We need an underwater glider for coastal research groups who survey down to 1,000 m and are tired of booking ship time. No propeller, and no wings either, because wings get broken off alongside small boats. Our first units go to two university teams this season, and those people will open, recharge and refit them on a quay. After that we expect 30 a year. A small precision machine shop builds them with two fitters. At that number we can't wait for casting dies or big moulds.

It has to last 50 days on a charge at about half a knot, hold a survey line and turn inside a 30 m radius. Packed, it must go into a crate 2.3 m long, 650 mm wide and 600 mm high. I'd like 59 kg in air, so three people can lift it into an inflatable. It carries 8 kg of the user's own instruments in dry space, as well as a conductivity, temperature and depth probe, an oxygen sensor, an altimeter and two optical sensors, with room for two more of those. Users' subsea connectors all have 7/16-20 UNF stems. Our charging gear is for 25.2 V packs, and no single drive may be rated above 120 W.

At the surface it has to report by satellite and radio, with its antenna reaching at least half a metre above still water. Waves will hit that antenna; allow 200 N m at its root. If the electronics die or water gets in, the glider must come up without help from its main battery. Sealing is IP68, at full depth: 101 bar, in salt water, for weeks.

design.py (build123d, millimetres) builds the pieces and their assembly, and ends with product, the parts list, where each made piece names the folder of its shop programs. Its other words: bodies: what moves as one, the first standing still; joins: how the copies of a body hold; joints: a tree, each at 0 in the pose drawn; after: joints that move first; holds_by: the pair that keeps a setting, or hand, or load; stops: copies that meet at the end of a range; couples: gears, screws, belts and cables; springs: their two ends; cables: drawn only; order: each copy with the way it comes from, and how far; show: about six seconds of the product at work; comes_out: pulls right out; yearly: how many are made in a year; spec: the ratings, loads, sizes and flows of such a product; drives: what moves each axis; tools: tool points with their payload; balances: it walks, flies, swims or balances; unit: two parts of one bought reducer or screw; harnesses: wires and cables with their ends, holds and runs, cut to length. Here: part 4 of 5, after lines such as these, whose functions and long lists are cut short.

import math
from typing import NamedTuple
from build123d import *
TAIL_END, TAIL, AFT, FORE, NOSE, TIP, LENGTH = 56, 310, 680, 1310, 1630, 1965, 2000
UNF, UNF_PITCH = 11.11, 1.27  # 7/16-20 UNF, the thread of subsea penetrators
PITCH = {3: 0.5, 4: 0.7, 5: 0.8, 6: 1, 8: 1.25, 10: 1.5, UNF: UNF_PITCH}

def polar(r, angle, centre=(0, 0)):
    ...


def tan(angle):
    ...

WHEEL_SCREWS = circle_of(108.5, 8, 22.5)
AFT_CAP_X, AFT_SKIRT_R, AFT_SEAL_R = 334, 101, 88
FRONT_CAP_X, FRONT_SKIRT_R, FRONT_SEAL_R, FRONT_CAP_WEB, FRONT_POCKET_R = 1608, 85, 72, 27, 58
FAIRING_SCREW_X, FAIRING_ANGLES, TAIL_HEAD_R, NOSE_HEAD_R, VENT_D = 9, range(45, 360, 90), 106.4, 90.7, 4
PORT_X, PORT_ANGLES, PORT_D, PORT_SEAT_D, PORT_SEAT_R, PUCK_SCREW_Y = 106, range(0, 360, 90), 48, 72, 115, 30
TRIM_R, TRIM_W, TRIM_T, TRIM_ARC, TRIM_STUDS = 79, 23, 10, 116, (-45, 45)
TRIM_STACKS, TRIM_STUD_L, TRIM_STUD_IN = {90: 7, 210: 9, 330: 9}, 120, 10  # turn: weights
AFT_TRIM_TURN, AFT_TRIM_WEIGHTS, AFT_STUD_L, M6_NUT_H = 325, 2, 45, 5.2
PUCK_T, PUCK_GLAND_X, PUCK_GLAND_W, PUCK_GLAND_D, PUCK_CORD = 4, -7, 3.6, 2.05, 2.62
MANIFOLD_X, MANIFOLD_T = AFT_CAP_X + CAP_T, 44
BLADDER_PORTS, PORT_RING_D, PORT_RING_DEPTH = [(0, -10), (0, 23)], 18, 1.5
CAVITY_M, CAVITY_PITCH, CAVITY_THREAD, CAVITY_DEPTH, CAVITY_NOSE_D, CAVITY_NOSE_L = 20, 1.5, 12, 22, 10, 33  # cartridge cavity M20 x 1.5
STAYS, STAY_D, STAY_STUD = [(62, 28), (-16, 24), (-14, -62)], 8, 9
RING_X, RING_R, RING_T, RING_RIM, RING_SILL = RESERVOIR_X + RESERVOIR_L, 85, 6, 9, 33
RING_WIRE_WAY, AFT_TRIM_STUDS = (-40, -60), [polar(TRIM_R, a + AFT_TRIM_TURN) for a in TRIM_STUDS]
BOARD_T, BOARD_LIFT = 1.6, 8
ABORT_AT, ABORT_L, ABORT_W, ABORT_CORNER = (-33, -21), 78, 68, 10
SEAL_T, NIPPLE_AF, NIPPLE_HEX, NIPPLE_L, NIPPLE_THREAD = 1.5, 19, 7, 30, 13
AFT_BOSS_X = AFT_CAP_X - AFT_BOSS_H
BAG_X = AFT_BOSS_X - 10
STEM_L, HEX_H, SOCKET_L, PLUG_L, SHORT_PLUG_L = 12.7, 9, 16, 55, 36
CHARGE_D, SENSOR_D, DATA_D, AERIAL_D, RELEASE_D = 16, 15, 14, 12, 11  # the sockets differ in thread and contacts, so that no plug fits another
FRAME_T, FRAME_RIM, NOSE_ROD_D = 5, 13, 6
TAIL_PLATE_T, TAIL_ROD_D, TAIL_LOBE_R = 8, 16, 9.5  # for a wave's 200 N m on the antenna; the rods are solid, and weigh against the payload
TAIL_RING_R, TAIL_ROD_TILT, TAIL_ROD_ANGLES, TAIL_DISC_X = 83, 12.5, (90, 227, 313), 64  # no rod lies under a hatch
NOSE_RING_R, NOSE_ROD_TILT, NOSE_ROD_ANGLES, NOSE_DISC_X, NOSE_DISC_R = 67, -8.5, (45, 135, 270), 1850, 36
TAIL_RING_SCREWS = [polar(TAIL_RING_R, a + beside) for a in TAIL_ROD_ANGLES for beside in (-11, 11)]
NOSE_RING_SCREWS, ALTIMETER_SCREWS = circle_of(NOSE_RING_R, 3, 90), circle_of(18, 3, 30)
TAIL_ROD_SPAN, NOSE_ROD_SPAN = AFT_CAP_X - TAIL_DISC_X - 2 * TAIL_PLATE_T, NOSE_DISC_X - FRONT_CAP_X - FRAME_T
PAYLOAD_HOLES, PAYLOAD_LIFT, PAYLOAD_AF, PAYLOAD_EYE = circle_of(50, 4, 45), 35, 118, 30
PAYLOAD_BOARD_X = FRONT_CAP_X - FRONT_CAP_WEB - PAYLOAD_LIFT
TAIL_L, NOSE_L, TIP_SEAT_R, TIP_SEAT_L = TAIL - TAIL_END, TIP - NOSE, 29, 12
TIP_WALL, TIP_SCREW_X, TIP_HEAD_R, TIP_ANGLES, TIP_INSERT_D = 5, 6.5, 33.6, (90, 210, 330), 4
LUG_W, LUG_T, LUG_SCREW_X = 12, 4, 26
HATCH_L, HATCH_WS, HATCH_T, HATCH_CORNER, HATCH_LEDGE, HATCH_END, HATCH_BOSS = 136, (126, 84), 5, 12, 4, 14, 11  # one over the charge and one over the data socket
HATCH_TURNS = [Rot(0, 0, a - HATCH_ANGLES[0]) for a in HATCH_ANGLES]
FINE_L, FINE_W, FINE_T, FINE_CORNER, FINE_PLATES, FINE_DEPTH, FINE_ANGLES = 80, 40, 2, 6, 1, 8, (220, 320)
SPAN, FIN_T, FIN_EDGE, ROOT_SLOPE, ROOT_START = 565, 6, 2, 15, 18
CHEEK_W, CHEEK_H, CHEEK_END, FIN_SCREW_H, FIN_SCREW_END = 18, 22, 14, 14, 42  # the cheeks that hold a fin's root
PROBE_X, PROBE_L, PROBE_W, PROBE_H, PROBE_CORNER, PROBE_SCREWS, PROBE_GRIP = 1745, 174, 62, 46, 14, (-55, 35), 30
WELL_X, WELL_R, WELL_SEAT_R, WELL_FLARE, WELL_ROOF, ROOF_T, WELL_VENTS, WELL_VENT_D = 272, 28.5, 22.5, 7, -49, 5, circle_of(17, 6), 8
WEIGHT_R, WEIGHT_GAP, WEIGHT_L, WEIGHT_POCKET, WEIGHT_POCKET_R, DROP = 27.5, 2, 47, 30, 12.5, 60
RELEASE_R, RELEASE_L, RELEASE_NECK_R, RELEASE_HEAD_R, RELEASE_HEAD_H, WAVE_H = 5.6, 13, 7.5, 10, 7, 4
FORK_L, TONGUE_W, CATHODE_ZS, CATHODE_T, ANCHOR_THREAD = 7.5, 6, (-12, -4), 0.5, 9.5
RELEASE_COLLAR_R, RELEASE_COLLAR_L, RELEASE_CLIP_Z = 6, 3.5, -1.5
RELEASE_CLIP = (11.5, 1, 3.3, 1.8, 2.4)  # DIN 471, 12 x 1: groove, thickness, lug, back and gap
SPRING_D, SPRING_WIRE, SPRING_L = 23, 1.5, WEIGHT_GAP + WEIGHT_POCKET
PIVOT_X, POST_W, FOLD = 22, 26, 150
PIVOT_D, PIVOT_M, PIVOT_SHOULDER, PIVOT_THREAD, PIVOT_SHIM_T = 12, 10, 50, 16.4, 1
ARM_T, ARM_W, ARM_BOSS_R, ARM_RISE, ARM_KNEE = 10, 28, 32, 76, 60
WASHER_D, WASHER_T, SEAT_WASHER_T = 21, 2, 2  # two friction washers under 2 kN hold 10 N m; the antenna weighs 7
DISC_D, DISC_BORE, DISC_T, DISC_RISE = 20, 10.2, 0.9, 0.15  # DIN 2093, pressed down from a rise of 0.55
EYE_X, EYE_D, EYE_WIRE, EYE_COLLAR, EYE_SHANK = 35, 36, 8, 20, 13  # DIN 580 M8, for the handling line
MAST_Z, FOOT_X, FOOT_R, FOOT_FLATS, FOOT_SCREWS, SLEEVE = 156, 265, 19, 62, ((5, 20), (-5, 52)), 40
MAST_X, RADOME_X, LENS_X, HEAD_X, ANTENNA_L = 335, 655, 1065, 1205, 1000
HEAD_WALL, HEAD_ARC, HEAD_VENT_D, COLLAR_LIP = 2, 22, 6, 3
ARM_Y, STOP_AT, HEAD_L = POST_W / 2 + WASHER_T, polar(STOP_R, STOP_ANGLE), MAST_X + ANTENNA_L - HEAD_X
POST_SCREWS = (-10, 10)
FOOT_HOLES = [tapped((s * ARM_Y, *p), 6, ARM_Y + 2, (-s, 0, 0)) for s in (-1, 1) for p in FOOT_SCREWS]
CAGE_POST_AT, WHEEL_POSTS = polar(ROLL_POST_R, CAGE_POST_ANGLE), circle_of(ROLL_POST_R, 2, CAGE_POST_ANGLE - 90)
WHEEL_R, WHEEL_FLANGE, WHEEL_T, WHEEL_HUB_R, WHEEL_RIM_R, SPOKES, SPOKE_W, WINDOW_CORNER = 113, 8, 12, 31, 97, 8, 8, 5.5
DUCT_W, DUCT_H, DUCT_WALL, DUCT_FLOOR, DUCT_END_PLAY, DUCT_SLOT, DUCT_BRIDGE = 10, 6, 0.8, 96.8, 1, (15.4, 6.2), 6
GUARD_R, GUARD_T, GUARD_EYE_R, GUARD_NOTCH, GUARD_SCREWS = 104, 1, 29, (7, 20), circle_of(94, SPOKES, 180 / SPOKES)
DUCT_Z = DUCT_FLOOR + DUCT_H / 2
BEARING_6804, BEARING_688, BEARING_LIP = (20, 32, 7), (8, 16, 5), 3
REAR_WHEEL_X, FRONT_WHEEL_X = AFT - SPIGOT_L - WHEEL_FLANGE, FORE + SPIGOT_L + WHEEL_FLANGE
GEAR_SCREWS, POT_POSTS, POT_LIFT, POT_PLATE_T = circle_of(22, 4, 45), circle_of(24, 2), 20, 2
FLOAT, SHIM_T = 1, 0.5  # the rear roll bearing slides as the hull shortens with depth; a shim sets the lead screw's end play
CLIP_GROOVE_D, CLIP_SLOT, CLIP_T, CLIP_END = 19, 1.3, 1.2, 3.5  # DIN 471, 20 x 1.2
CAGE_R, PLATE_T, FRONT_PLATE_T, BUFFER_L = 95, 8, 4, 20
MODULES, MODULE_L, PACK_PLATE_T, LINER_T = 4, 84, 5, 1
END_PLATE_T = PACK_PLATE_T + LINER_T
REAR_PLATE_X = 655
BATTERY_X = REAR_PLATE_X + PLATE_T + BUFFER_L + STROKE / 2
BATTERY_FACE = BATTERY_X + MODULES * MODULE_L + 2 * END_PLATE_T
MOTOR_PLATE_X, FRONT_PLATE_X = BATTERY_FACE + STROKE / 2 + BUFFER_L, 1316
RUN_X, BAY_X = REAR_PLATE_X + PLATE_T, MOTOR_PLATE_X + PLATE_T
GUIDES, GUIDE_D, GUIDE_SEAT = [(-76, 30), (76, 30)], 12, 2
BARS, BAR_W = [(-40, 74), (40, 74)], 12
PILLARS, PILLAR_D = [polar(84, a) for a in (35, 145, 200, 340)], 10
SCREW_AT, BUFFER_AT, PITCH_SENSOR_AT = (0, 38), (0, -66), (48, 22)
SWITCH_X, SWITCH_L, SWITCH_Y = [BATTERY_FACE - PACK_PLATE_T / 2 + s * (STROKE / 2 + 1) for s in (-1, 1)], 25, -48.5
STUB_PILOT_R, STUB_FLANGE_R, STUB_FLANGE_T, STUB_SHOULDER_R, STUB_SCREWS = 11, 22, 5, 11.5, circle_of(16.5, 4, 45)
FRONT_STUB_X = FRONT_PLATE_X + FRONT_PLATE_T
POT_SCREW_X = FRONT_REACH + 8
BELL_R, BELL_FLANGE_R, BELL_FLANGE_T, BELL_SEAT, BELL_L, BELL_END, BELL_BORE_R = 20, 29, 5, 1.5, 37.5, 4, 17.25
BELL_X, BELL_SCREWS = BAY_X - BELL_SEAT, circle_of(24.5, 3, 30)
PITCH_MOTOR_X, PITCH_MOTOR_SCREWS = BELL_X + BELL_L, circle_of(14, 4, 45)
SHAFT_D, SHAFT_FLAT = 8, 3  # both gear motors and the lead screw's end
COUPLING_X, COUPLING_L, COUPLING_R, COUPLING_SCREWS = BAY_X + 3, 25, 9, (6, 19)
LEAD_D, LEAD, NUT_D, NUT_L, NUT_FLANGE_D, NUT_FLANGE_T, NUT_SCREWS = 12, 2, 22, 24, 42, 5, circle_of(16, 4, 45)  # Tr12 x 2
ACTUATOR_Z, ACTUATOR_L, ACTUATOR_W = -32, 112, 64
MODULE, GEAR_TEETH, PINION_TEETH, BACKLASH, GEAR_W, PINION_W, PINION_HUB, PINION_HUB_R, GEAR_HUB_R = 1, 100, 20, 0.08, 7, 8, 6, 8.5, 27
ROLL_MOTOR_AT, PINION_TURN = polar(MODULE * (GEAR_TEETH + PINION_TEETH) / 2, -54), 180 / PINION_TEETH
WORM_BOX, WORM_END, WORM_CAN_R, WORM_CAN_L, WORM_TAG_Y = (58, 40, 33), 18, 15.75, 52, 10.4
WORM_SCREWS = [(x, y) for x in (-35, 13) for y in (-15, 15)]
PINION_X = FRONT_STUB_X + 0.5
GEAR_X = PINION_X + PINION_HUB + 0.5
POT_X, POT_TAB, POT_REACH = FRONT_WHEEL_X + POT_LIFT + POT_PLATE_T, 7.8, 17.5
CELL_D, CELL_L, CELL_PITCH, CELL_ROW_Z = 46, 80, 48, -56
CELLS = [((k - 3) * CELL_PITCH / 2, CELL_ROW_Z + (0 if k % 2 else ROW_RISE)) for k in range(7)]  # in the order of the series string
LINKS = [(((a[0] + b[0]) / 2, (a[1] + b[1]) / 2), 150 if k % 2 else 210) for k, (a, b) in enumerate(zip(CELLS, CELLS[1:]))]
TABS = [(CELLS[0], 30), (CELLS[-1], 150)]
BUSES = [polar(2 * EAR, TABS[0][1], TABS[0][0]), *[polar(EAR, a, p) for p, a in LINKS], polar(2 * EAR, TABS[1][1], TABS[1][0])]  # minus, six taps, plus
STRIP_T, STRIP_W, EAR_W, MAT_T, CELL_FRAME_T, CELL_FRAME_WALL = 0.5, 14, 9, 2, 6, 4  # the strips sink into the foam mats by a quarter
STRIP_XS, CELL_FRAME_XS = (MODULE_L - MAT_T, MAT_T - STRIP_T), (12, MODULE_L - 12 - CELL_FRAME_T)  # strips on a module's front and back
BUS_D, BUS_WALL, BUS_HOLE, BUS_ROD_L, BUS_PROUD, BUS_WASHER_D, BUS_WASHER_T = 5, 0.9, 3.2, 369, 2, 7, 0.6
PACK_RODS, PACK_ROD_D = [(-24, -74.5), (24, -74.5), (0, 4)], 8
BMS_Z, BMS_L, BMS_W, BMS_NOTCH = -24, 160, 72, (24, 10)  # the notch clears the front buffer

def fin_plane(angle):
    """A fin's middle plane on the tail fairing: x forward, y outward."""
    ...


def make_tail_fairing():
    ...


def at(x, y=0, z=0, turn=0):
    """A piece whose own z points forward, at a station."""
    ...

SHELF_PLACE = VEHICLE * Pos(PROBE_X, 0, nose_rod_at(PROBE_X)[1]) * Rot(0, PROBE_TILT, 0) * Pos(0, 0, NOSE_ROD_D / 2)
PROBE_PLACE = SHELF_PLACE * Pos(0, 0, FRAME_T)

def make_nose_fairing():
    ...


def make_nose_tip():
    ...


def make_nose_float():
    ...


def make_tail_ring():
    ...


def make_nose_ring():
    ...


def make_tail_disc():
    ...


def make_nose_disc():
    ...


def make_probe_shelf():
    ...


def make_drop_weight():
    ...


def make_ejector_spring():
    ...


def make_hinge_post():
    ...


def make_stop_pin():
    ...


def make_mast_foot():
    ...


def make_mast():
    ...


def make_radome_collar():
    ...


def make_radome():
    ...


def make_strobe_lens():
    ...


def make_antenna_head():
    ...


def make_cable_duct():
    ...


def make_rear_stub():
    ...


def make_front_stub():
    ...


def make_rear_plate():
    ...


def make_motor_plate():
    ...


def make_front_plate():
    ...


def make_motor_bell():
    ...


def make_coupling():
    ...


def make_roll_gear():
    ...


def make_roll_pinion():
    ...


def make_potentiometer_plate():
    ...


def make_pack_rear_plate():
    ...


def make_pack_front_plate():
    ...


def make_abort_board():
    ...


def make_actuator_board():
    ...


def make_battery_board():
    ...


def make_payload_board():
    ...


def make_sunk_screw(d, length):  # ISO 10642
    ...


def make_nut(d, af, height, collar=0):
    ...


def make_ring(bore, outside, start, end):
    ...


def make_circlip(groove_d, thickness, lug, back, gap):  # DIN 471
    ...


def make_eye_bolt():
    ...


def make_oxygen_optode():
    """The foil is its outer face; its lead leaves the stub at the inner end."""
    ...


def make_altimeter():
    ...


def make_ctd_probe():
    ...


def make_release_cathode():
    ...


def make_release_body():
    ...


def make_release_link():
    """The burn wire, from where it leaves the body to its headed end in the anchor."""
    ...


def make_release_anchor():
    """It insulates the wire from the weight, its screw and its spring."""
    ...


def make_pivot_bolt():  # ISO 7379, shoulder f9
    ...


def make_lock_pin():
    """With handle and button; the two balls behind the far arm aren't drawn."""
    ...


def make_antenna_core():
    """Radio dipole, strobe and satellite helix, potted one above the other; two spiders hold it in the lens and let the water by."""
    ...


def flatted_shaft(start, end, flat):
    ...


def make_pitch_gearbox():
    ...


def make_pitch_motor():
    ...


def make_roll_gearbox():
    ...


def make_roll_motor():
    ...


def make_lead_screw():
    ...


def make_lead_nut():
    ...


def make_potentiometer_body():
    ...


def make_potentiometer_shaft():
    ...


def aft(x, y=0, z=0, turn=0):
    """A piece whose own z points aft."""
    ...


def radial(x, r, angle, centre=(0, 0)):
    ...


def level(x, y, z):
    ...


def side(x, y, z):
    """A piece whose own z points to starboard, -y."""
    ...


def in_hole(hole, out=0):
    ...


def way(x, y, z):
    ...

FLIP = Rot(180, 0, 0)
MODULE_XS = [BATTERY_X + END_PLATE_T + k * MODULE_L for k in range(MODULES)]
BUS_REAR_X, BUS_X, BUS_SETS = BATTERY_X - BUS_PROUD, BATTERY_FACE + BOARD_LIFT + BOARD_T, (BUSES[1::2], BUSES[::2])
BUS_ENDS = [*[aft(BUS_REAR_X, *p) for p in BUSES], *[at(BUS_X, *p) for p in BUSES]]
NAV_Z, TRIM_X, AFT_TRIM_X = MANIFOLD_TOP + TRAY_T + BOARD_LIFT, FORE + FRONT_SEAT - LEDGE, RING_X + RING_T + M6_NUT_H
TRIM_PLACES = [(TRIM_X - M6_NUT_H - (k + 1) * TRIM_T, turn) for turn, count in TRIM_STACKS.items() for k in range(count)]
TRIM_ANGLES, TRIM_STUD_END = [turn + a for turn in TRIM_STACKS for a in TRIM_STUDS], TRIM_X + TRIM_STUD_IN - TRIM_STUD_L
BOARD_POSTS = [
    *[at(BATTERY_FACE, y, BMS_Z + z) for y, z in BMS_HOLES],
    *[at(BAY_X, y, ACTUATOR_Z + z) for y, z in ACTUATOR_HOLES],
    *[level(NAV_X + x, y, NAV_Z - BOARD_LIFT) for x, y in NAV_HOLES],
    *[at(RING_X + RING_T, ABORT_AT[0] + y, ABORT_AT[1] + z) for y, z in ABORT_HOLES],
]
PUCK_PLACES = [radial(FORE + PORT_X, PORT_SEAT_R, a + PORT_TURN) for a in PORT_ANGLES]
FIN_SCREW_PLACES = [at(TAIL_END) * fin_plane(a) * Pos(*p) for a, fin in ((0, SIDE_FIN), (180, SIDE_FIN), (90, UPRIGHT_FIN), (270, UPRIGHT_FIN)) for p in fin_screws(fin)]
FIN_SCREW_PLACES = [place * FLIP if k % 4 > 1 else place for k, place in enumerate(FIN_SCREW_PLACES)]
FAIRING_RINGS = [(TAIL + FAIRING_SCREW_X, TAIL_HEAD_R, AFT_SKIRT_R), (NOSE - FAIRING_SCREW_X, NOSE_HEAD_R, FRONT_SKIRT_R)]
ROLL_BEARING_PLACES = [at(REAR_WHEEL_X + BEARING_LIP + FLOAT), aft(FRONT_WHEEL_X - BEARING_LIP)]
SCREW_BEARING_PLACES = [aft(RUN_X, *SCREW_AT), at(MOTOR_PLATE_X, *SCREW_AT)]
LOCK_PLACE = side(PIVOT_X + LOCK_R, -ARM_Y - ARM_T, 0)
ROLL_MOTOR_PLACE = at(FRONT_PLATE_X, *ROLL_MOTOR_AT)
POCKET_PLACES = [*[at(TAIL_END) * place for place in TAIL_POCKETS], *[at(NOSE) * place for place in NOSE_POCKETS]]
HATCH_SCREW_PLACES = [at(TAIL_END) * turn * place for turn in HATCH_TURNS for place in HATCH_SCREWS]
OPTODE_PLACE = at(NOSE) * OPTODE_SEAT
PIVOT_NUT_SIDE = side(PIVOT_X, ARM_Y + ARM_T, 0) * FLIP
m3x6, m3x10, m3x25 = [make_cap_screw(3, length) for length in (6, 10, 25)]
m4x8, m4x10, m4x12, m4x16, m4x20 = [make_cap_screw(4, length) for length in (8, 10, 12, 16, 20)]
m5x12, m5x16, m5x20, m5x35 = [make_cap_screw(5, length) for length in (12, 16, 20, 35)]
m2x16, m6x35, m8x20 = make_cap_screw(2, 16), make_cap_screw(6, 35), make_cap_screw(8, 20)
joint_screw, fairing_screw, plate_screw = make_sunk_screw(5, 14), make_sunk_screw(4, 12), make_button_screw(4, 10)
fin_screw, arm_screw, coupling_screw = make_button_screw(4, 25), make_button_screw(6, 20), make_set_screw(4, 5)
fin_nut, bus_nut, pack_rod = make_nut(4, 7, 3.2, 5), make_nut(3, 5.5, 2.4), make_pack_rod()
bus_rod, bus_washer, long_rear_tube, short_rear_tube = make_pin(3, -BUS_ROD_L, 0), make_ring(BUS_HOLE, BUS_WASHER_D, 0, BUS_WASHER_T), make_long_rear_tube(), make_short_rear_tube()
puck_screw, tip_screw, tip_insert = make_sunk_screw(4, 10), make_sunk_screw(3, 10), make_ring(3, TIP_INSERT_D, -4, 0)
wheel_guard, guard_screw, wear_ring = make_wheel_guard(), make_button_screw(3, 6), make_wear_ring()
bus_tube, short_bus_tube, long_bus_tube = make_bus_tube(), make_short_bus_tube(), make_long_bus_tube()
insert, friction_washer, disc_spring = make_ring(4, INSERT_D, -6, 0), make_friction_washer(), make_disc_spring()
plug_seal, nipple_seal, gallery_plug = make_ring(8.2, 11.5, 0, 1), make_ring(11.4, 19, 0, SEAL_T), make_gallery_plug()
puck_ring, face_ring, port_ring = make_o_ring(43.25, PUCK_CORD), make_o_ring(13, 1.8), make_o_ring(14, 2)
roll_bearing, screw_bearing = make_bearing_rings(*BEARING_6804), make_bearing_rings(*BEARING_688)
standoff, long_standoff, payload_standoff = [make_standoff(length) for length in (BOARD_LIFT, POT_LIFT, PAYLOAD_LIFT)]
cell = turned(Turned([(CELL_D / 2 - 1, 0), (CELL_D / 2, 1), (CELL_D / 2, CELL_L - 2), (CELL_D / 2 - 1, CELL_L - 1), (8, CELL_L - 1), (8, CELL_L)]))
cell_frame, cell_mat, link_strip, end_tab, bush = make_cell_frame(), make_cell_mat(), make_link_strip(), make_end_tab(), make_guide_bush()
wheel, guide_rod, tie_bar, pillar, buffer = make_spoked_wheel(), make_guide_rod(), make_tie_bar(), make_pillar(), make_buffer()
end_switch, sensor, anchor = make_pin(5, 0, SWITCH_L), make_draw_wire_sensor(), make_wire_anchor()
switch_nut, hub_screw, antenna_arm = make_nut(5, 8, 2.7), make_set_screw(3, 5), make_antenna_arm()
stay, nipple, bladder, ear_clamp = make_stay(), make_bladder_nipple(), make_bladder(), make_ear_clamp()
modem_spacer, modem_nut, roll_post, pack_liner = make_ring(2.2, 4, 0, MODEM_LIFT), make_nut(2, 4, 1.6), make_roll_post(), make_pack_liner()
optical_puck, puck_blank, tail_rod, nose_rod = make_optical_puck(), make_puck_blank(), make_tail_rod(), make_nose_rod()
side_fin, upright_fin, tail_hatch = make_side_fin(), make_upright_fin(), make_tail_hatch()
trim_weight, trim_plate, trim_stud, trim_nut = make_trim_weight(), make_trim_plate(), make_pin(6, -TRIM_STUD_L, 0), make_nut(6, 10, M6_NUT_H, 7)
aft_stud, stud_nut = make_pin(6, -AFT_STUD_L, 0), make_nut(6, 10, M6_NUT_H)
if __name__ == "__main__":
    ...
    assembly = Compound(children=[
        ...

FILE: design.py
        at(RING_X + RING_T + BOARD_LIFT, *ABORT_AT) * make_abort_board(),  # Abort board-1
        *[aft(RING_X, *p) * aft_stud for p in AFT_TRIM_STUDS],  # Aft trim stud
        *[at(RING_X + RING_T, *p) * stud_nut for p in AFT_TRIM_STUDS],  # Stud nut
        *[place * standoff for place in BOARD_POSTS],  # Standoff
        *[place * Pos(0, 0, BOARD_LIFT + BOARD_T) * m3x6 for place in BOARD_POSTS],  # Board screw
        *[aft(AFT_BOSS_X, *p) * nipple_seal for p in BLADDER_PORTS],  # Nipple seal
        *[aft(AFT_BOSS_X - SEAL_T, *p) * nipple for p in BLADDER_PORTS],  # Bladder nipple
        *[level(BAG_X, *p) * Rot(0, 0, 180) * bladder for p in BLADDER_PORTS],  # Bladder
        *[aft(BAG_X - 5, *p) * ear_clamp for p in BLADDER_PORTS],  # Ear clamp

        at(REAR_WHEEL_X) * wheel,  # Spoked wheel-1
        aft(FRONT_WHEEL_X) * wheel,  # Spoked wheel-2
        *[aft(REAR_WHEEL_X, *p) * m4x16 for p in WHEEL_SCREWS],  # Wheel screw
        *[at(FRONT_WHEEL_X, *p) * m4x16 for p in WHEEL_SCREWS],  # Wheel screw
        at(REAR_WHEEL_X + DUCT_END_PLAY / 2, 0, DUCT_Z) * make_cable_duct(),  # Cable duct-1
        *[at(x) * wheel_guard for x in (REAR_WHEEL_X - GUARD_T, FRONT_WHEEL_X)],  # Wheel guard
        *[aft(REAR_WHEEL_X - GUARD_T, *p) * guard_screw for p in GUARD_SCREWS],  # Guard screw
        *[at(FRONT_WHEEL_X + GUARD_T, *p) * guard_screw for p in GUARD_SCREWS],  # Guard screw
        *[aft(FRONT_WHEEL_X - WHEEL_T, *p) * roll_post for p in WHEEL_POSTS],  # Roll post
        at(FRONT_STUB_X, *CAGE_POST_AT) * roll_post,  # Roll post-3
        *[at(FRONT_WHEEL_X, *p) * m4x20 for p in WHEEL_POSTS],  # Wheel post screw
        aft(FRONT_PLATE_X, *CAGE_POST_AT) * m4x12,  # Cage post screw-1
        *[place * roll_bearing[0] for place in ROLL_BEARING_PLACES],  # Roll bearing inner
        *[place * roll_bearing[1] for place in ROLL_BEARING_PLACES],  # Roll bearing outer
        at(FRONT_WHEEL_X - BEARING_LIP) * make_circlip(CLIP_GROOVE_D, CLIP_T, 4, 2.6, 3.6),  # Circlip-1
        at(GEAR_X) * make_roll_gear(),  # Roll gear-1
        *[at(FRONT_WHEEL_X, *p) * m4x20 for p in GEAR_SCREWS],  # Gear screw
        *[at(FRONT_WHEEL_X, *p) * long_standoff for p in POT_POSTS],  # Long standoff
        aft(POT_X) * make_potentiometer_plate(),  # Potentiometer plate-1
        *[at(POT_X, *p) * m3x6 for p in POT_POSTS],  # Potentiometer screw
        aft(POT_X) * make_potentiometer_body(),  # Potentiometer-1
        aft(POT_X) * make_potentiometer_shaft(),  # Potentiometer shaft-1
        aft(POT_X - POT_PLATE_T) * make_nut(7, 10, 2.5),  # Potentiometer nut-1

        at(REAR_PLATE_X) * make_rear_plate(),  # Rear plate-1
        at(MOTOR_PLATE_X) * make_motor_plate(),  # Motor plate-1
        at(FRONT_PLATE_X) * make_front_plate(),  # Front plate-1
        aft(REAR_PLATE_X) * make_rear_stub(),  # Rear stub-1
        at(FRONT_STUB_X) * make_front_stub(),  # Front stub-1
        *[at(RUN_X, *p) * m4x12 for p in STUB_SCREWS],  # Rear stub screw
        *[aft(FRONT_PLATE_X, *p) * m4x8 for p in STUB_SCREWS],  # Front stub screw
        *[at(RUN_X - GUIDE_SEAT, *p) * guide_rod for p in GUIDES],  # Guide rod
        *[at(RUN_X, *p) * tie_bar for p in BARS],  # Tie bar
        *[at(BAY_X, *p) * pillar for p in PILLARS],  # Pillar
        *[aft(REAR_PLATE_X, *p) * m5x16 for p in GUIDES + BARS],  # Cage screw
        *[aft(MOTOR_PLATE_X, *p) * m5x16 for p in PILLARS],  # Cage screw
        *[at(BAY_X, *p) * m5x16 for p in GUIDES + BARS],  # Cage screw
        *[at(FRONT_STUB_X, *p) * m5x16 for p in PILLARS],  # Cage screw
        at(RUN_X, *BUFFER_AT) * buffer,  # Buffer-1
        aft(MOTOR_PLATE_X, *BUFFER_AT) * buffer,  # Buffer-2
        *[side(x, SWITCH_Y, BARS[0][1]) * FLIP * end_switch for x in SWITCH_X],  # End switch
        *[side(x, BARS[0][0] + BAR_W / 2, BARS[0][1]) * FLIP * switch_nut for x in SWITCH_X],  # Switch nut
        *[place * screw_bearing[0] for place in SCREW_BEARING_PLACES],  # Screw bearing inner
        *[place * screw_bearing[1] for place in SCREW_BEARING_PLACES],  # Screw bearing outer
        aft(RUN_X - BEARING_688[2], *SCREW_AT) * make_ring(13, BEARING_688[1] - 0.1, 0, SHIM_T),  # Bearing shim-1
        at(RUN_X, *SCREW_AT) * make_lead_screw(),  # Lead screw-1
        at(BATTERY_FACE, *SCREW_AT) * make_lead_nut(),  # Lead nut-1
        *[at(BATTERY_FACE + NUT_FLANGE_T, *SCREW_AT) * Pos(*p) * m4x10 for p in NUT_SCREWS],  # Nut screw
        at(COUPLING_X, *SCREW_AT) * make_coupling(),  # Coupling-1
        *[radial(COUPLING_X + x, SHAFT_FLAT + 5, 90, SCREW_AT) * coupling_screw for x in COUPLING_SCREWS],  # Coupling screw
        at(BELL_X, *SCREW_AT) * make_motor_bell(),  # Motor bell-1
        *[at(BELL_X + BELL_FLANGE_T, *SCREW_AT) * Pos(*p) * m4x12 for p in BELL_SCREWS],  # Bell screw
        aft(PITCH_MOTOR_X, *SCREW_AT) * make_pitch_gearbox(),  # Pitch gearbox-1
        aft(PITCH_MOTOR_X, *SCREW_AT) * make_pitch_motor(),  # Pitch motor-1
        at(PITCH_MOTOR_X, *SCREW_AT, 90) * FLIP * flatted_shaft(-7, 20, 15),  # Pitch shaft-1
        *[aft(PITCH_MOTOR_X - BELL_END, *SCREW_AT) * Pos(*p) * m3x10 for p in PITCH_MOTOR_SCREWS],  # Pitch motor screw
        ROLL_MOTOR_PLACE * make_roll_gearbox(),  # Roll gearbox-1
        ROLL_MOTOR_PLACE * make_roll_motor(),  # Roll motor-1
        ROLL_MOTOR_PLACE * Rot(0, 0, PINION_TURN) * flatted_shaft(-WORM_BOX[2], 15, 12),  # Roll shaft-1
        *[ROLL_MOTOR_PLACE * Pos(*p, FRONT_PLATE_T) * m4x8 for p in WORM_SCREWS],  # Roll motor screw
        at(PINION_X, *ROLL_MOTOR_AT, PINION_TURN) * make_roll_pinion(),  # Roll pinion-1
        radial(PINION_X + PINION_HUB / 2, SHAFT_FLAT + 5, PINION_TURN, ROLL_MOTOR_AT) * hub_screw,  # Hub screw-1
        radial(FRONT_STUB_X + POT_SCREW_X, 6.5, 90) * hub_screw,  # Hub screw-2
        at(BAY_X + BOARD_LIFT, 0, ACTUATOR_Z) * make_actuator_board(),  # Actuator board-1

        at(BATTERY_X) * make_pack_rear_plate(),  # Pack rear plate-1
        at(BATTERY_FACE - PACK_PLATE_T) * make_pack_front_plate(),  # Pack front plate-1
        *[at(x) * pack_liner for x in (BATTERY_X + PACK_PLATE_T, BATTERY_FACE - END_PLATE_T)],  # Pack liner
        *[aft(BATTERY_X, *p) * bush for p in GUIDES],  # Guide bush
        *[at(BATTERY_FACE, *p) * bush for p in GUIDES],  # Guide bush
        *[at(MODULE_XS[0] - LINER_T, *p) * pack_rod for p in PACK_RODS],  # Pack rod
        *[aft(BATTERY_X, *p) * m5x16 for p in PACK_RODS],  # Pack screw
        *[at(BATTERY_FACE, *p) * m5x16 for p in PACK_RODS],  # Pack screw
        *[(at(x + u) if x == MODULE_XS[-1] else aft(x + u + CELL_FRAME_T)) * cell_frame for x in MODULE_XS for u in CELL_FRAME_XS],  # Cell frame
        *[at(x + u) * cell_mat for x in MODULE_XS for u in (0, MODULE_L - MAT_T)],  # Cell mat
        *[(aft(x + MAT_T + CELL_L, *p) if k % 2 else at(x + MAT_T, *p)) * cell for x in MODULE_XS for k, p in enumerate(CELLS)],  # Cell
        *[at(x + STRIP_XS[k % 2], *p, a) * link_strip for x in MODULE_XS for k, (p, a) in enumerate(LINKS)],  # Link strip
        *[at(x + STRIP_XS[1 - k], *p, a) * end_tab for x in MODULE_XS for k, (p, a) in enumerate(TABS)],  # End tab
        *[at(x + u + STRIP_T, *p) * bus_tube for x in MODULE_XS[:-1] for u, buses in zip(STRIP_XS, BUS_SETS) for p in buses],  # Bus tube
        *[aft(BUS_X - BOARD_T, *p) * short_bus_tube for p in BUS_SETS[0]],  # Short bus tube
        *[aft(BUS_X - BOARD_T, *p) * long_bus_tube for p in BUS_SETS[1]],  # Long bus tube
        *[at(BUS_REAR_X, *p) * long_rear_tube for p in BUS_SETS[0]],  # Long rear tube
        *[at(BUS_REAR_X, *p) * short_rear_tube for p in BUS_SETS[1]],  # Short rear tube
        *[at((BUS_REAR_X + BUS_X + BUS_ROD_L) / 2, *p) * bus_rod for p in BUSES],  # Bus rod
        *[place * bus_washer for place in BUS_ENDS],  # Bus washer
        *[place * Pos(0, 0, BUS_WASHER_T) * bus_nut for place in BUS_ENDS],  # Bus nut
        at(BATTERY_FACE + BOARD_LIFT, 0, BMS_Z) * make_battery_board(),  # Battery board-1

        *[place * optical_puck for place in PUCK_PLACES[2:]],  # Optical puck
        *[place * puck_blank for place in PUCK_PLACES[:2]],  # Puck blank
        *[place * Pos(0, 0, PUCK_GLAND_X + PUCK_GLAND_W / 2) * puck_ring for place in PUCK_PLACES],  # Puck ring

        *[place * Pos(0, y, PUCK_T) * puck_screw for place in PUCK_PLACES for y in (-PUCK_SCREW_Y, PUCK_SCREW_Y)],  # Puck screw
        *[aft(FRONT_CAP_X - FRONT_CAP_WEB, *p) * payload_standoff for p in PAYLOAD_HOLES],  # Payload standoff
        *[at(x, turn=turn) * trim_weight for x, turn in TRIM_PLACES],  # Trim weight
        *[at(AFT_TRIM_X + k * TRIM_T, turn=AFT_TRIM_TURN) * trim_weight for k in range(AFT_TRIM_WEIGHTS)],  # Trim weight
        *[at(TRIM_X + TRIM_STUD_IN, *polar(TRIM_R, a)) * trim_stud for a in TRIM_ANGLES],  # Trim stud
        *[aft(TRIM_X, *polar(TRIM_R, a)) * stud_nut for a in TRIM_ANGLES],  # Stud nut
        *[aft(TRIM_X - M6_NUT_H - count * TRIM_T, *polar(TRIM_R, a + turn)) * trim_nut for turn, count in TRIM_STACKS.items() for a in TRIM_STUDS],  # Trim nut
        *[at(AFT_TRIM_X + AFT_TRIM_WEIGHTS * TRIM_T, *p) * trim_nut for p in AFT_TRIM_STUDS],  # Trim nut
        aft(PAYLOAD_BOARD_X) * make_payload_board(),  # Payload board-1
        *[aft(PAYLOAD_BOARD_X - BOARD_T, *p) * m3x6 for p in PAYLOAD_HOLES],  # Board screw
        OPTODE_PLACE * make_oxygen_optode(),  # Oxygen optode-1
        at(FRONT_CAP_X) * make_nose_ring(),  # Nose ring-1
        *[at(NOSE_DISC_X - NOSE_ROD_SPAN / 2, turn=a) * Pos(NOSE_RING_R + NOSE_ROD_SPAN / 2 * tan(NOSE_ROD_TILT), 0) * Rot(0, NOSE_ROD_TILT, 0) * nose_rod for a in NOSE_ROD_ANGLES],  # Nose rod
        at(NOSE_DISC_X) * make_nose_disc(),  # Nose disc-1
        SHELF_PLACE * make_probe_shelf(),  # Probe shelf-1
        at(NOSE_DISC_X + FRAME_T) * make_altimeter(),  # Altimeter-1
        *[aft(NOSE_DISC_X, *p) * m4x12 for p in ALTIMETER_SCREWS],  # Altimeter screw
        PROBE_PLACE * make_ctd_probe(),  # CTD probe-1
        *[PROBE_PLACE * Pos(x, 0, PROBE_GRIP) * m5x35 for x in PROBE_SCREWS],  # Probe screw
        at(NOSE) * make_nose_fairing(),  # Nose fairing-1
        at(TIP) * make_nose_tip(),  # Nose tip-1
        *[radial(TIP - TIP_SCREW_X, TIP_SEAT_R - 0.3, a) * tip_insert for a in TIP_ANGLES],  # Tip insert
        *[radial(TIP - TIP_SCREW_X, TIP_HEAD_R, a) * tip_screw for a in TIP_ANGLES],  # Tip screw
        at(NOSE) * make_nose_float(),  # Nose float-1

        at(AFT_CAP_X - TAIL_PLATE_T) * make_tail_ring(),  # Tail ring-1
        *[at(AFT_CAP_X - TAIL_PLATE_T - TAIL_ROD_SPAN / 2, turn=a) * Pos(TAIL_RING_R - TAIL_ROD_SPAN / 2 * tan(TAIL_ROD_TILT), 0) * Rot(0, TAIL_ROD_TILT, 0) * tail_rod for a in TAIL_ROD_ANGLES],  # Tail rod
        at(TAIL_DISC_X) * make_tail_disc(),  # Tail disc-1
        *[aft(AFT_CAP_X - TAIL_PLATE_T, *p) * m5x16 for p in TAIL_RING_SCREWS],  # Tail ring screw
        *[at(FRONT_CAP_X + FRAME_T, *p) * m5x12 for p in NOSE_RING_SCREWS],  # Nose ring screw
        at(TAIL_END) * make_tail_fairing(),  # Tail fairing-1
        *[radial(x, skirt_r - 0.4, a) * insert for x, _, skirt_r in FAIRING_RINGS for a in FAIRING_ANGLES],  # Insert
        *[radial(x, head_r, a) * fairing_screw for x, head_r, _ in FAIRING_RINGS for a in FAIRING_ANGLES],  # Fairing screw
        *[at(TAIL_END) * turn * tail_hatch for turn in HATCH_TURNS],  # Tail hatch
        *[place * Pos(0, 0, 1.1 - HATCH_T) * insert for place in HATCH_SCREW_PLACES],  # Insert
        *[place * fairing_screw for place in HATCH_SCREW_PLACES],  # Fairing screw
        *[place * insert for place in POCKET_PLACES],  # Insert
        OPTODE_PLACE * Pos(LUG_SCREW_X, 0) * insert,  # Insert-17
        OPTODE_PLACE * Pos(LUG_SCREW_X, 0, LUG_T) * fairing_screw,  # Fairing screw-13
        *[place * Pos(0, 0, k * FINE_T) * trim_plate for place in POCKET_PLACES for k in range(FINE_PLATES)],  # Trim plate
        *[place * Pos(0, 0, FINE_PLATES * FINE_T) * plate_screw for place in POCKET_PLACES],  # Trim screw
        *[at(TAIL_END) * fin_plane(a) * Pos(0, 0, -FIN_T / 2) * side_fin for a in (0, 180)],  # Side fin
        *[at(TAIL_END) * fin_plane(a) * Pos(0, 0, -FIN_T / 2) * upright_fin for a in (90, 270)],  # Upright fin
        *[place * Pos(0, 0, CHEEK_W / 2) * fin_screw for place in FIN_SCREW_PLACES],  # Fin screw
        *[place * FLIP * Pos(0, 0, CHEEK_W / 2) * fin_nut for place in FIN_SCREW_PLACES],  # Fin nut
        level(WELL_X, 0, WELL_ROOF - WEIGHT_GAP) * make_drop_weight(),  # Drop weight-1
        level(WELL_X, 0, WELL_ROOF - SPRING_L) * make_ejector_spring(),  # Ejector spring-1
        level(WELL_X, 0, WELL_ROOF) * make_release_body(),  # Release-1
        level(WELL_X, 0, WELL_ROOF) * make_release_link(),  # Release link-1
        level(WELL_X, 0, WELL_ROOF) * make_release_cathode(),  # Release cathode-1
        level(WELL_X, 0, WELL_ROOF) * make_release_anchor(),  # Release anchor-1
        level(WELL_X, 0, WELL_ROOF + ROOF_T) * make_ring(2 * RELEASE_NECK_R + 0.6, 2 * RELEASE_HEAD_R, 0, WAVE_H),  # Wave spring-1
        level(WELL_X, 0, WELL_ROOF + RELEASE_CLIP_Z) * make_circlip(*RELEASE_CLIP),  # Release clip-1
        level(WELL_X, 0, WELL_ROOF - WEIGHT_GAP - WEIGHT_L) * FLIP * make_sunk_screw(4, 25),  # Weight screw-1

        side(PIVOT_X, POST_W / 2, 0) * make_hinge_post(),  # Hinge post-1
        *[at(TAIL_DISC_X + TAIL_PLATE_T, 0, z) * m8x20 for z in POST_SCREWS],  # Post screw
        level(EYE_X, 0, -PIVOT_X) * FLIP * make_eye_bolt(),  # Eye bolt-1
        *[side(PIVOT_X, y, 0) * antenna_arm for y in (-ARM_Y, ARM_Y + ARM_T)],  # Antenna arm
        side(PIVOT_X + STOP_AT[0], ARM_Y, STOP_AT[1]) * make_stop_pin(),  # Stop pin-1
        *[side(PIVOT_X, y, 0) * friction_washer for y in (-POST_W / 2, ARM_Y)],  # Friction washer
        side(PIVOT_X, -ARM_Y - ARM_T, 0) * make_ring(PIVOT_D + 0.1, 18, 0, PIVOT_SHIM_T),  # Pivot shim-1
        side(PIVOT_X, -ARM_Y - ARM_T - PIVOT_SHIM_T, 0) * make_pivot_bolt(),  # Pivot bolt-1
        PIVOT_NUT_SIDE * make_ring(10.5, 20, 0, SEAT_WASHER_T),  # Pivot washer-1
        *[PIVOT_NUT_SIDE * Pos(0, 0, SEAT_WASHER_T + k * DISC_T) * disc_spring for k in range(2)],  # Disc spring
        PIVOT_NUT_SIDE * Pos(0, 0, SEAT_WASHER_T + 2 * DISC_T + DISC_RISE) * make_nut(PIVOT_M, 16, 8.4, 11.4),  # Pivot nut-1
        LOCK_PLACE * make_lock_pin(),  # Lock pin-1
        at(FOOT_X, 0, MAST_Z) * make_mast_foot(),  # Mast foot-1
        *[at(FOOT_X, 0, MAST_Z) * in_hole(hole, ARM_T) * arm_screw for hole in FOOT_HOLES],  # Arm screw
        at(MAST_X, 0, MAST_Z) * make_mast(),  # Mast-1
        at(RADOME_X, 0, MAST_Z) * make_radome_collar(),  # Radome collar-1
        at(RADOME_X + COLLAR_LIP, 0, MAST_Z) * make_radome(),  # Radome-1
        at(LENS_X, 0, MAST_Z) * make_strobe_lens(),  # Strobe lens-1
        at(LENS_X, 0, MAST_Z) * make_antenna_core(),  # Antenna core-1
        at(HEAD_X, 0, MAST_Z) * make_antenna_head(),  # Antenna head-1
    ])


# ================================================================ Product
ALUMINIUM, TITANIUM, LAMINATE = "aluminium 6061-T6", "titanium grade 2", "phenolic laminate"
YELLOW, BLACK, HARD_BLACK = "#f0e65a paint", "#1b1e26 plastic", "black anodised aluminium"
FORWARD, ASTERN, ABOVE, BELOW, PORT, STARBOARD = way(1, 0, 0), way(-1, 0, 0), way(0, 0, 1), way(0, 0, -1), way(0, 1, 0), way(0, -1, 0)


def made(material, finish, *names, **more):
    return {name: {"folder": name.lower().replace(" ", "_"), "material": material, "finish": finish, **more} for name in names}


def standard(size, *names):
    return {name: {"bought": size, "material": "stainless steel 316", "finish": "stainless steel"} for name in names}


def o_ring(size):
    return {"bought": f"ORING {size}", "material": "rubber NBR", "finish": "black rubber"}


def bought(name, material, finish, grams, *threads):
    return {"bought": name, "material": material, "finish": finish, "grams": grams, **({"threads": list(threads)} if threads else {})}


def male(d, start, end, pitch=0, place=(0, 0)):
    return {"male": True, "d": d, "pitch": pitch or PITCH[d], "from": [*place, start], "to": [*place, end]}


def female(d, start, end, pitch=0, place=(0, 0)):
    return {**male(d, start, end, pitch, place), "male": False}


def hexagon_standoff(length, grams):
    return bought(f"spacer post M3 x {length}, male and female, brass", "brass", "brass", grams, male(3, -0.75, -6), female(3, length, length - 6))


def wet_socket(contacts, d):
    return bought(f"wet-mate bulkhead connector, {contacts}, 7/16-20, 300 bar, with leads", "titanium and neoprene", "#2f7fd0 plastic", 2 * d + 2, STEM, male(d, HEX_H + 2, HEX_H + SOCKET_L - 1, 1))


def wet_plug_of(kind, d, grams, shade="black"):
    return bought(f"wet-mate {kind}, with locking sleeve", "neoprene and acetal", f"{shade} plastic", grams, female(d, 0, SOCKET_L - 2, 1))


def copies(name, first, last):
    return [f"{name}-{k}" for k in range(first, last + 1)]


def put(what, source=None, travel=40):
    return {"put": [what] if isinstance(what, str) else what, **({"from": list(source), "travel": travel} if source else {})}


def group(name, *steps):
    return {"group": name, "steps": list(steps)}


def outward(angle):
    return way(0, *polar(1, angle))


def all_round(name, first, angles):
    return [put(f"{name}-{first + k}", outward(a), 30) for k, a in enumerate(angles)]


def into_bilge(what, along):
    return {"put": [what], "path": [way(0, 0, 45), way(along, 0, 0)]}


def past_band(what, angle, along):
    """Through the ribs of the port band, outward, and forward into place."""
    return {"put": [what], "path": [way(-along, 0, 0), way(0, *polar(-50, angle)), way(-270, 0, 0)]}


def module_joins(m):
    cells, links, tabs = copies("Cell", 7 * m + 1, 7 * m + 7), copies("Link strip", 6 * m + 1, 6 * m + 6), copies("End tab", 2 * m + 1, 2 * m + 2)
    return [
        *[[name, frame, "glue"] for name in cells for frame in copies("Cell frame", 2 * m + 1, 2 * m + 2)],
        *[[link, name, "weld"] for k, link in enumerate(links) for name in cells[k:k + 2]],  # laser spots
        [tabs[0], cells[0], "weld"], [tabs[1], cells[-1], "weld"],
    ]


def module_steps(m):
    links = copies("Link strip", 6 * m + 1, 6 * m + 6)
    return [put(f"Cell frame-{2 * m + 1}"), put(copies("Cell", 7 * m + 1, 7 * m + 7), FORWARD, 90), put(f"Cell frame-{2 * m + 2}", FORWARD),
            put([*links[::2], f"End tab-{2 * m + 2}"], FORWARD, 10), put([*links[1::2], f"End tab-{2 * m + 1}"], ASTERN, 10)]


def stack_steps(m):
    tubes = copies("Bus tube", 8 * m + 1, 8 * m + 8) if m < MODULES - 1 else [*copies("Short bus tube", 1, 4), *copies("Long bus tube", 1, 4)]
    return [put(what, FORWARD, 380) for what in (f"Cell mat-{2 * m + 1}", f"@module {m + 1}", tubes, f"Cell mat-{2 * m + 2}")]


def pocket_steps(k):
    return [put(name, POCKET_UPS[k]) for name in (f"Insert-{k + 13}", *copies("Trim plate", FINE_PLATES * k + 1, FINE_PLATES * (k + 1)), f"Trim screw-{k + 1}")]


STEM = male(UNF, 0, -STEM_L)
PUMP_SET = "axial piston pump 0.1 mL a turn, 160 bar, with filter, check and relief valve, on a brushless motor 24 V 120 W with built-in controller"
PITCH_DRIVE = "planetary gear motor 36 mm, 24 V, 110 rpm, 1.5 N m"
ROLL_DRIVE = "self-locking worm gear motor 24 V, 10 rpm, 3.5 N m"
LEAD_SET = "trapezoidal lead screw Tr12 x 2 with ends machined 8 k5 and flanged bronze nut, self-locking"
POTENTIOMETER = "position potentiometer 10k, conductive plastic, bush M7"
RELEASE = "burn-wire release 7 to 30 V, 400 N: 20 AWG nickel-alloy link, bare for 3 mm between a PEEK body and anchor, with a cathode ring"
PUCKS = [*copies("Puck blank", 1, 2), *copies("Optical puck", 1, 2)]
TRIM_WEIGHTS = copies("Trim weight", 1, sum(TRIM_STACKS.values()) + AFT_TRIM_WEIGHTS)
PROBE_UP, OPTODE_UP = [list(Plane(place).z_dir) for place in (PROBE_PLACE, OPTODE_PLACE)]
HATCH_UPS, POCKET_UPS = [[list(Plane(place).z_dir) for place in places] for places in (HATCH_SCREW_PLACES[::2], POCKET_PLACES)]

PIECES = {
    **made(ALUMINIUM, YELLOW, "Main tube", "Aft shell", "Payload shell", "Puck blank", "Mast"),
    **made(ALUMINIUM, HARD_BLACK, "Front cap", "Ballast ring", "Reservoir"),
    **made(ALUMINIUM, HARD_BLACK, "Aft cap", threads=[female(UNF, 0, 15, place=p) for p in BLADDER_PORTS]),
    **made(ALUMINIUM, "#d98a24 anodised aluminium", "Spoked wheel"),
    **made(ALUMINIUM, "aluminium", "Rear plate", "Motor plate", "Front plate", "Tie bar", "Pillar", "Motor bell", "Pack rear plate", "Pack front plate", "Pack rod", "Roll post"),
    **made(ALUMINIUM, "aluminium", "Manifold", threads=[female(5, MANIFOLD_T, MANIFOLD_T - STAY_STUD - 1.5, place=p) for p in STAYS]),
    **made(ALUMINIUM, "grey anodised aluminium", "Antenna arm", "Mast foot", "Guide rod", "Piston"),
    **made("aluminium 5052-H32", "aluminium", "Board tray", "Potentiometer plate"),
    **made("stainless steel 303", "stainless steel", "Rear stub", "Front stub", "Coupling", "Roll pinion"),
    **made("stainless steel 303", "stainless steel", "Stay", threads=[male(5, -2, -STAY_STUD)]),
    **made("stainless steel 316", "stainless steel", "Drop weight", "Trim weight", "Trim plate", "Hinge post"),
    **made("stainless steel 316", "stainless steel", "Bladder nipple", threads=[male(UNF, -3, -NIPPLE_THREAD)]),
    **made("stainless steel 304", "stainless steel", "Ejector spring"),
    **made(TITANIUM, "titanium", "Tail ring", "Tail rod", "Tail disc", "Nose ring", "Nose rod", "Nose disc", "Probe shelf", "Stop pin"),
    **made("aluminium 7075-T6", "grey anodised aluminium", "Roll gear"),
    **made("copper", "copper", "Link strip", "End tab"),
    **made("brass C260", "brass", "Bus tube", "Short bus tube", "Long bus tube", "Short rear tube", "Long rear tube"),
    **made("PC", "clear", "Wheel guard"),
    **made("foam", "white plastic", "Nose float"),  # rigid syntactic foam for service at 1,000 m, 0.35 g/cm3
    **made("ABS V0", "black plastic", "Cell frame", "Pack liner"),
    **made("foam", "#b5482f rubber", "Cell mat"),  # closed-cell silicone sponge
    **made("PA12", BLACK, "Nose fairing", "Nose tip", "Tail fairing", "Tail hatch", "Antenna head"),
    **made(LAMINATE, BLACK, "Side fin", "Upright fin", "Radome", "Radome collar", "Friction washer", "Cable duct"),
    **made("acrylic", "#e4e6ea plastic", "Strobe lens"),
    **made("rubber NBR", "light grey rubber", "Bladder"),
    **made("FR4", "green", "Navigation board", "Actuator board", "Battery board", "Payload board", "Abort board"),

    # Every screw without a locking nut is set with medium threadlocker, which the joins leave out
    **standard("ISO4762 M2x16", "Modem screw"),
    **standard("ISO4762 M3x6", "Board screw", "Potentiometer screw"),
    **standard("ISO4762 M3x10", "Pitch motor screw"),
    **standard("ISO4762 M3x25", "Sensor screw"),
    **standard("ISO4762 M4x8", "Tray screw", "Front stub screw", "Roll motor screw"),
    **standard("ISO4762 M4x10", "Nut screw"),
    **standard("ISO4762 M4x12", "Rear stub screw", "Bell screw", "Altimeter screw", "Cage post screw"),
    **standard("ISO4762 M4x16", "Wheel screw"),
    **standard("ISO4762 M4x20", "Gear screw", "Wheel post screw"),
    **standard("ISO4762 M5x12", "Nose ring screw"),
    **standard("ISO4762 M5x16", "Stay screw", "Cage screw", "Pack screw", "Tail ring screw"),
    **standard("ISO4762 M5x20", "Cap screw"),
    **standard("ISO4762 M5x35", "Probe screw"),
    **standard("ISO4762 M6x35", "Manifold screw"),
    **standard("ISO4762 M8x20", "Post screw"),
    **standard("ISO10642 M5x14", "Joint screw"),
    **standard("ISO10642 M3x10", "Tip screw"),
    **standard("ISO10642 M4x10", "Puck screw"),
    **standard("ISO10642 M4x12", "Fairing screw"),
    **standard("ISO10642 M4x25", "Weight screw"),
    **standard("ISO7380 M3x6", "Guard screw"),
    **standard("ISO7380 M4x10", "Trim screw"),
    **standard("ISO7380 M4x25", "Fin screw"),
    **standard("ISO7380 M6x20", "Arm screw"),
    **standard("ISO4026 M4x5", "Coupling screw"),
    **standard("ISO4026 M3x5", "Hub screw"),
    **standard("ISO10511 M4", "Fin nut"),
    **standard("ISO7040 M6", "Trim nut"),
    **standard("ISO7040 M10", "Pivot nut"),
    **standard("ISO7089 M10", "Pivot washer"),
    **standard("ISO4032 M2", "Modem nut"),
    **standard("ISO4032 M3", "Bus nut"),
    **standard("ISO4032 M6", "Stud nut"),
    **standard("ISO4035 M5x0.5", "Switch nut"),
    **standard(f"ROD M3x{BUS_ROD_L}", "Bus rod"),
    **standard(f"ROD M6x{TRIM_STUD_L}", "Trim stud"),
    **standard(f"ROD M6x{AFT_STUD_L}", "Aft trim stud"),
    **standard("INSERT M3x4", "Tip insert"),
    **standard("INSERT M4x6", "Insert"),
    "Roll bearing inner": {"bought": "BEARING 6804"}, "Roll bearing outer": {"bought": "BEARING 6804"},
    "Screw bearing inner": {"bought": "BEARING 688"}, "Screw bearing outer": {"bought": "BEARING 688"},
    # These three are AS568-270, -260 and -253, named and drawn at the size of their glands
    "Joint ring": o_ring("228x3.53"), "Aft cap ring": o_ring("170x3.53"), "Front cap ring": o_ring("138x3.53"),
    "Puck ring": o_ring("43.25x2.62"), "Face ring": o_ring("13x1.8"), "Oil port ring": o_ring("14x2"), "Neck ring": o_ring("20.5x2"),
    "Standoff": hexagon_standoff(BOARD_LIFT, 1.8), "Long standoff": hexagon_standoff(POT_LIFT, 4.5), "Payload standoff": hexagon_standoff(PAYLOAD_LIFT, 7.9),
    "Piston ring": {**bought("PTFE lip seal for a piston, 100 x 93.8 x 4.4, light stainless spring, 30 N of drag", "PTFE", "dark grey plastic", 6), "flexible": True},
    "Wear ring": {**bought("split PTFE guide ring 100 x 4 x 1.5, ISO 10766", "PTFE", "dark grey plastic", 4), "flexible": True},
    "Gallery plug": bought("screw plug DIN908 M8x1, steel, hexagon socket 4", "mild steel S235", "zinc steel", 5.1, male(8, -1, -8, 1)),
    "Plug seal": bought("sealing ring DIN7603 8 x 11.5 x 1, copper", "copper", "copper", 0.5),
    "Nipple seal": bought("bonded seal 7/16 in, stainless with nitrile lip", "stainless steel 316", "stainless steel", 2),
    "Ear clamp": bought("one-ear hose clamp 14 mm, stainless", "stainless steel 316", "stainless steel", 2),
    "Circlip": bought("shaft circlip DIN 471 20 x 1.2, groove 19 x 1.3", "spring steel", "blackened spring steel", 1.3),
    "Disc spring": bought("disc spring 20 x 10.2 x 0.9, stainless 1.4568, 1000 N", "stainless spring steel 301", "stainless steel", 1.65),
    "Eye bolt": bought("eye bolt DIN580 M8, 140 kg, stainless A4", "stainless steel 316", "stainless steel", 47, male(8, 0, -EYE_SHANK)),
    "Modem spacer": bought("round spacer 2.2 x 4 x 4, brass", "brass", "brass", 0.3),
    "Bearing shim": bought("bearing shim ring 13 x 15.9 x 0.5, chosen from steps of 0.1", "stainless steel 304", "stainless steel", 0.3),
    "Guide bush": bought("flanged plain bush 12 x 14 x 9, flange 20, plastic", "filled pa6 with solid lubricant", "dark grey plastic", 0.8),
    "Buffer": bought("rubber stop buffer 15 x 20, solid polyurethane 90 Shore A, stud M4", "rubber PU", "black rubber", 6, male(4, 0, -6)),

    "Cell": bought("lithium-ion cell 4680, 3.6 V 26 Ah, sleeved, with top insulator", "nickel-plated steel", "nickel", 355),
    "Pump": bought(PUMP_SET, "steel and copper", "stainless steel", 700, male(CAVITY_M, 0, -CAVITY_THREAD, CAVITY_PITCH)),
    "Pump rotor": bought(PUMP_SET, "steel", "steel", 170),
    "Return valve": bought("solenoid seat valve 2/2, closed at rest, 24 V 8 W, 160 bar, with throttle, cartridge M20 x 1.5", "steel and copper", "#6a3d9a plastic", 190, male(CAVITY_M, 0, -CAVITY_THREAD, CAVITY_PITCH)),
    "Pitch gearbox": bought(PITCH_DRIVE, "steel and zinc", "steel", 182, *[female(3, 0, -7, place=p) for p in PITCH_MOTOR_SCREWS]),
    "Pitch motor": bought(PITCH_DRIVE, "zinc steel", "grey zinc steel", 215),
    "Pitch shaft": bought(PITCH_DRIVE, "steel C45", "steel", 11),
    "Roll gearbox": bought(ROLL_DRIVE, "zinc alloy", "zinc alloy", 230, *[female(4, 0, -6, place=p) for p in WORM_SCREWS]),
    "Roll motor": bought(ROLL_DRIVE, "nickel steel", "nickel", 160),
    "Roll shaft": bought(ROLL_DRIVE, "steel", "steel", 19),
    "Lead screw": bought(LEAD_SET, "stainless steel", "stainless steel", 385),
    "Lead nut": bought(LEAD_SET, "bronze", "bronze", 98),
    "Potentiometer": bought(POTENTIOMETER, "zinc steel", "zinc steel", 6.5, male(7, 1, 7, 0.75)),
    "Potentiometer shaft": bought(POTENTIOMETER, "aluminium", "aluminium", 1.6),
    "Potentiometer nut": bought(POTENTIOMETER, "nickel brass", "nickel", 0.8, female(7, 0, 2.5, 0.75)),
    "Travel sensor": bought("draw-wire position sensor 150 mm, 5k potentiometer", "PBT", "black plastic", 22),
    "Wire anchor": bought("draw-wire end fitting M3", "brass", "brass", 1.2, male(3, 0, -6)),
    "End switch": bought("inductive proximity sensor M5 x 0.5, 1.5 mm on all metals, 10 to 30 V, NPN", "stainless steel", "stainless steel", 5, male(5, 0, SWITCH_L - 3, 0.5)),
    "Bulkhead connector": wet_socket("4 contacts", SENSOR_D), "Wet plug": wet_plug_of("cable plug, 4 contacts", SENSOR_D, 14), "Dummy plug": wet_plug_of("dummy plug", SENSOR_D, 9, "red"),
    "Charge socket": wet_socket("3 contacts 10 A", CHARGE_D), "Run plug": wet_plug_of("shorting plug, 3 contacts, 2 and 3 bridged", CHARGE_D, 11, "green"),
    "Data socket": wet_socket("8 contacts for Ethernet", DATA_D), "Data cap": wet_plug_of("dummy plug, 8 contacts", DATA_D, 8, "red"),
    "Antenna socket": wet_socket("coaxial 50 ohm to 3 GHz", AERIAL_D), "Antenna plug": wet_plug_of("cable plug, coaxial 50 ohm", AERIAL_D, 12),
    "Release socket": wet_socket("2 contacts", RELEASE_D), "Release plug": wet_plug_of("cable plug, 2 contacts", RELEASE_D, 6),
    "Compass": bought("three-axis compass on a stalk, 1,000 m, I2C, 3.3 V, 7/16-20", "titanium and epoxy", "titanium", 55, STEM),
    "Leak probe": bought("leak probe, two gilt combs on an insulating pad, with leads", "FR4", "green", 1),
    "Satellite modem": bought("Iridium 9603 modem, 5 V, Samtec ST4-10 plug, U.FL", "FR4 and tinplate", "tin", 11.4),
    "Depth sensor": bought("pressure transmitter 120 bar, I2C, 3.3 V, 7/16-20", "titanium", "titanium", 45, STEM),
    "Vacuum valve": bought("vacuum and pressure relief valve, 7/16-20", "titanium", "titanium", 30, STEM),  # 0.3 bar of vacuum draws the shells home with 1,290 N
    "Oxygen optode": bought("oxygen optode 1,000 m, 12 V, with mounting lug and lead", "titanium and acetal", "black plastic", 130),
    "Anode": bought("zinc anode 24 x 26, stud M6", "zinc", "zinc", 82, male(6, 0, -8)),  # one on each cap; the screws bond the hull's sections by their masked threads and seats
    "Optical puck": bought("optical sensor puck 1,000 m, 12 V: chlorophyll, turbidity, dissolved organic matter", "acetal and epoxy", "black plastic", 230),
    "CTD probe": bought("conductivity, temperature and depth probe for gliders, 1,000 m, 12 V", "acetal", "#e0343f plastic", 800),
    "Altimeter": bought("echo-sounder altimeter 200 kHz with angled transducer, 1,000 m, 12 V", "polyurethane", "black plastic", 330, *[female(4, 0, 10, place=p) for p in ALTIMETER_SCREWS]),
    "Antenna core": bought("GPS and Iridium helix with 900 MHz dipole, LED strobe and triplexer, potted for 1,000 m", "FR4, copper and clear epoxy", "white plastic", 150),
    "Release": bought(RELEASE, "PEEK", "tan plastic", 7),
    "Release cathode": bought(RELEASE, "titanium", "titanium", 0.7),
    "Release link": bought(RELEASE, "nickel alloy", "nickel", 0.14),
    "Release anchor": bought(RELEASE, "PEEK", "tan plastic", 1.9, female(4, -SPRING_L, ANCHOR_THREAD - SPRING_L)),
    "Release clip": bought("shaft circlip DIN 471 12 x 1, groove 11.5 x 1.1, stainless A4", "stainless spring steel 301", "stainless steel", 0.5),
    "Wave spring": bought("crest-to-crest wave spring 20 x 15.6, free height 7, 150 N at 4, nickel alloy X-750", "nickel alloy", "stainless steel", 2),
    "Lock pin": bought("ball lock pin 10 x 50, round handle, precipitation-hardened stainless 1.4542, 100 kN double shear", "stainless steel", "stainless steel", 62),
    "Pivot bolt": bought("shoulder screw ISO7379 12 x 50, thread M10, stainless A4-70", "stainless steel 316", "stainless steel", 72, male(PIVOT_M, -PIVOT_SHOULDER, -PIVOT_SHOULDER - PIVOT_THREAD)),
    "Pivot shim": bought("shim ring DIN 988 12 x 18 x 1, stainless", "stainless steel 316", "stainless steel", 1.1),
    "Bus washer": bought("conical spring washer DIN 6796 3.2 x 7 x 0.6, free height 0.85, stainless", "stainless spring steel 301", "stainless steel", 0.14),
}

JOINS = [
    *[join for m in range(MODULES) for join in module_joins(m)],
    *[[f"Guide bush-{k}", "Pack rear plate-1" if k < 3 else "Pack front plate-1", "press"] for k in range(1, 5)],
    ["Roll bearing inner-1", "Rear stub-1", "press"], ["Roll bearing inner-2", "Front stub-1", "press"],
    ["Circlip-1", "Front stub-1", "snap"], ["Release clip-1", "Release-1", "snap"],  # the circlips are opened with pliers
    *[[f"Screw bearing inner-{k}", "Lead screw-1", "press"] for k in (1, 2)],
    *[[f"Bladder-{k}", f"{other}-{k}", "clamp"] for k in (1, 2) for other in ("Bladder nipple", "Ear clamp")],
    *[[name, end, "weld"] for name in copies("Tail rod", 1, 3) for end in ("Tail ring-1", "Tail disc-1")],
    *[[name, end, "weld"] for name in copies("Nose rod", 1, 3) for end in ("Nose ring-1", "Nose disc-1")],
    *[[name, "Probe shelf-1", "weld"] for name in copies("Nose rod", 1, 2)],
    *[[f"Insert-{k}", "Nose fairing-1" if 5 <= k <= 8 or k > 14 else "Tail fairing-1", "press"] for k in range(1, 18)],  # knurled, and set with heat
    *[[name, "Nose tip-1", "press"] for name in copies("Tip insert", 1, 3)],
    ["Nose float-1", "Nose fairing-1", "glue"], ["Leak probe-1", "Aft shell-1", "glue"], ["Leak probe-2", "Payload shell-1", "glue"],
    ["Pack liner-1", "Pack rear plate-1", "glue"], ["Pack liner-2", "Pack front plate-1", "glue"],
    ["Mast-1", "Mast foot-1", "glue"], ["Radome collar-1", "Mast-1", "glue"], ["Radome-1", "Radome collar-1", "glue"], ["Strobe lens-1", "Radome-1", "glue"],
    ["Antenna head-1", "Strobe lens-1", "glue"], ["Antenna core-1", "Strobe lens-1", "glue"],
]
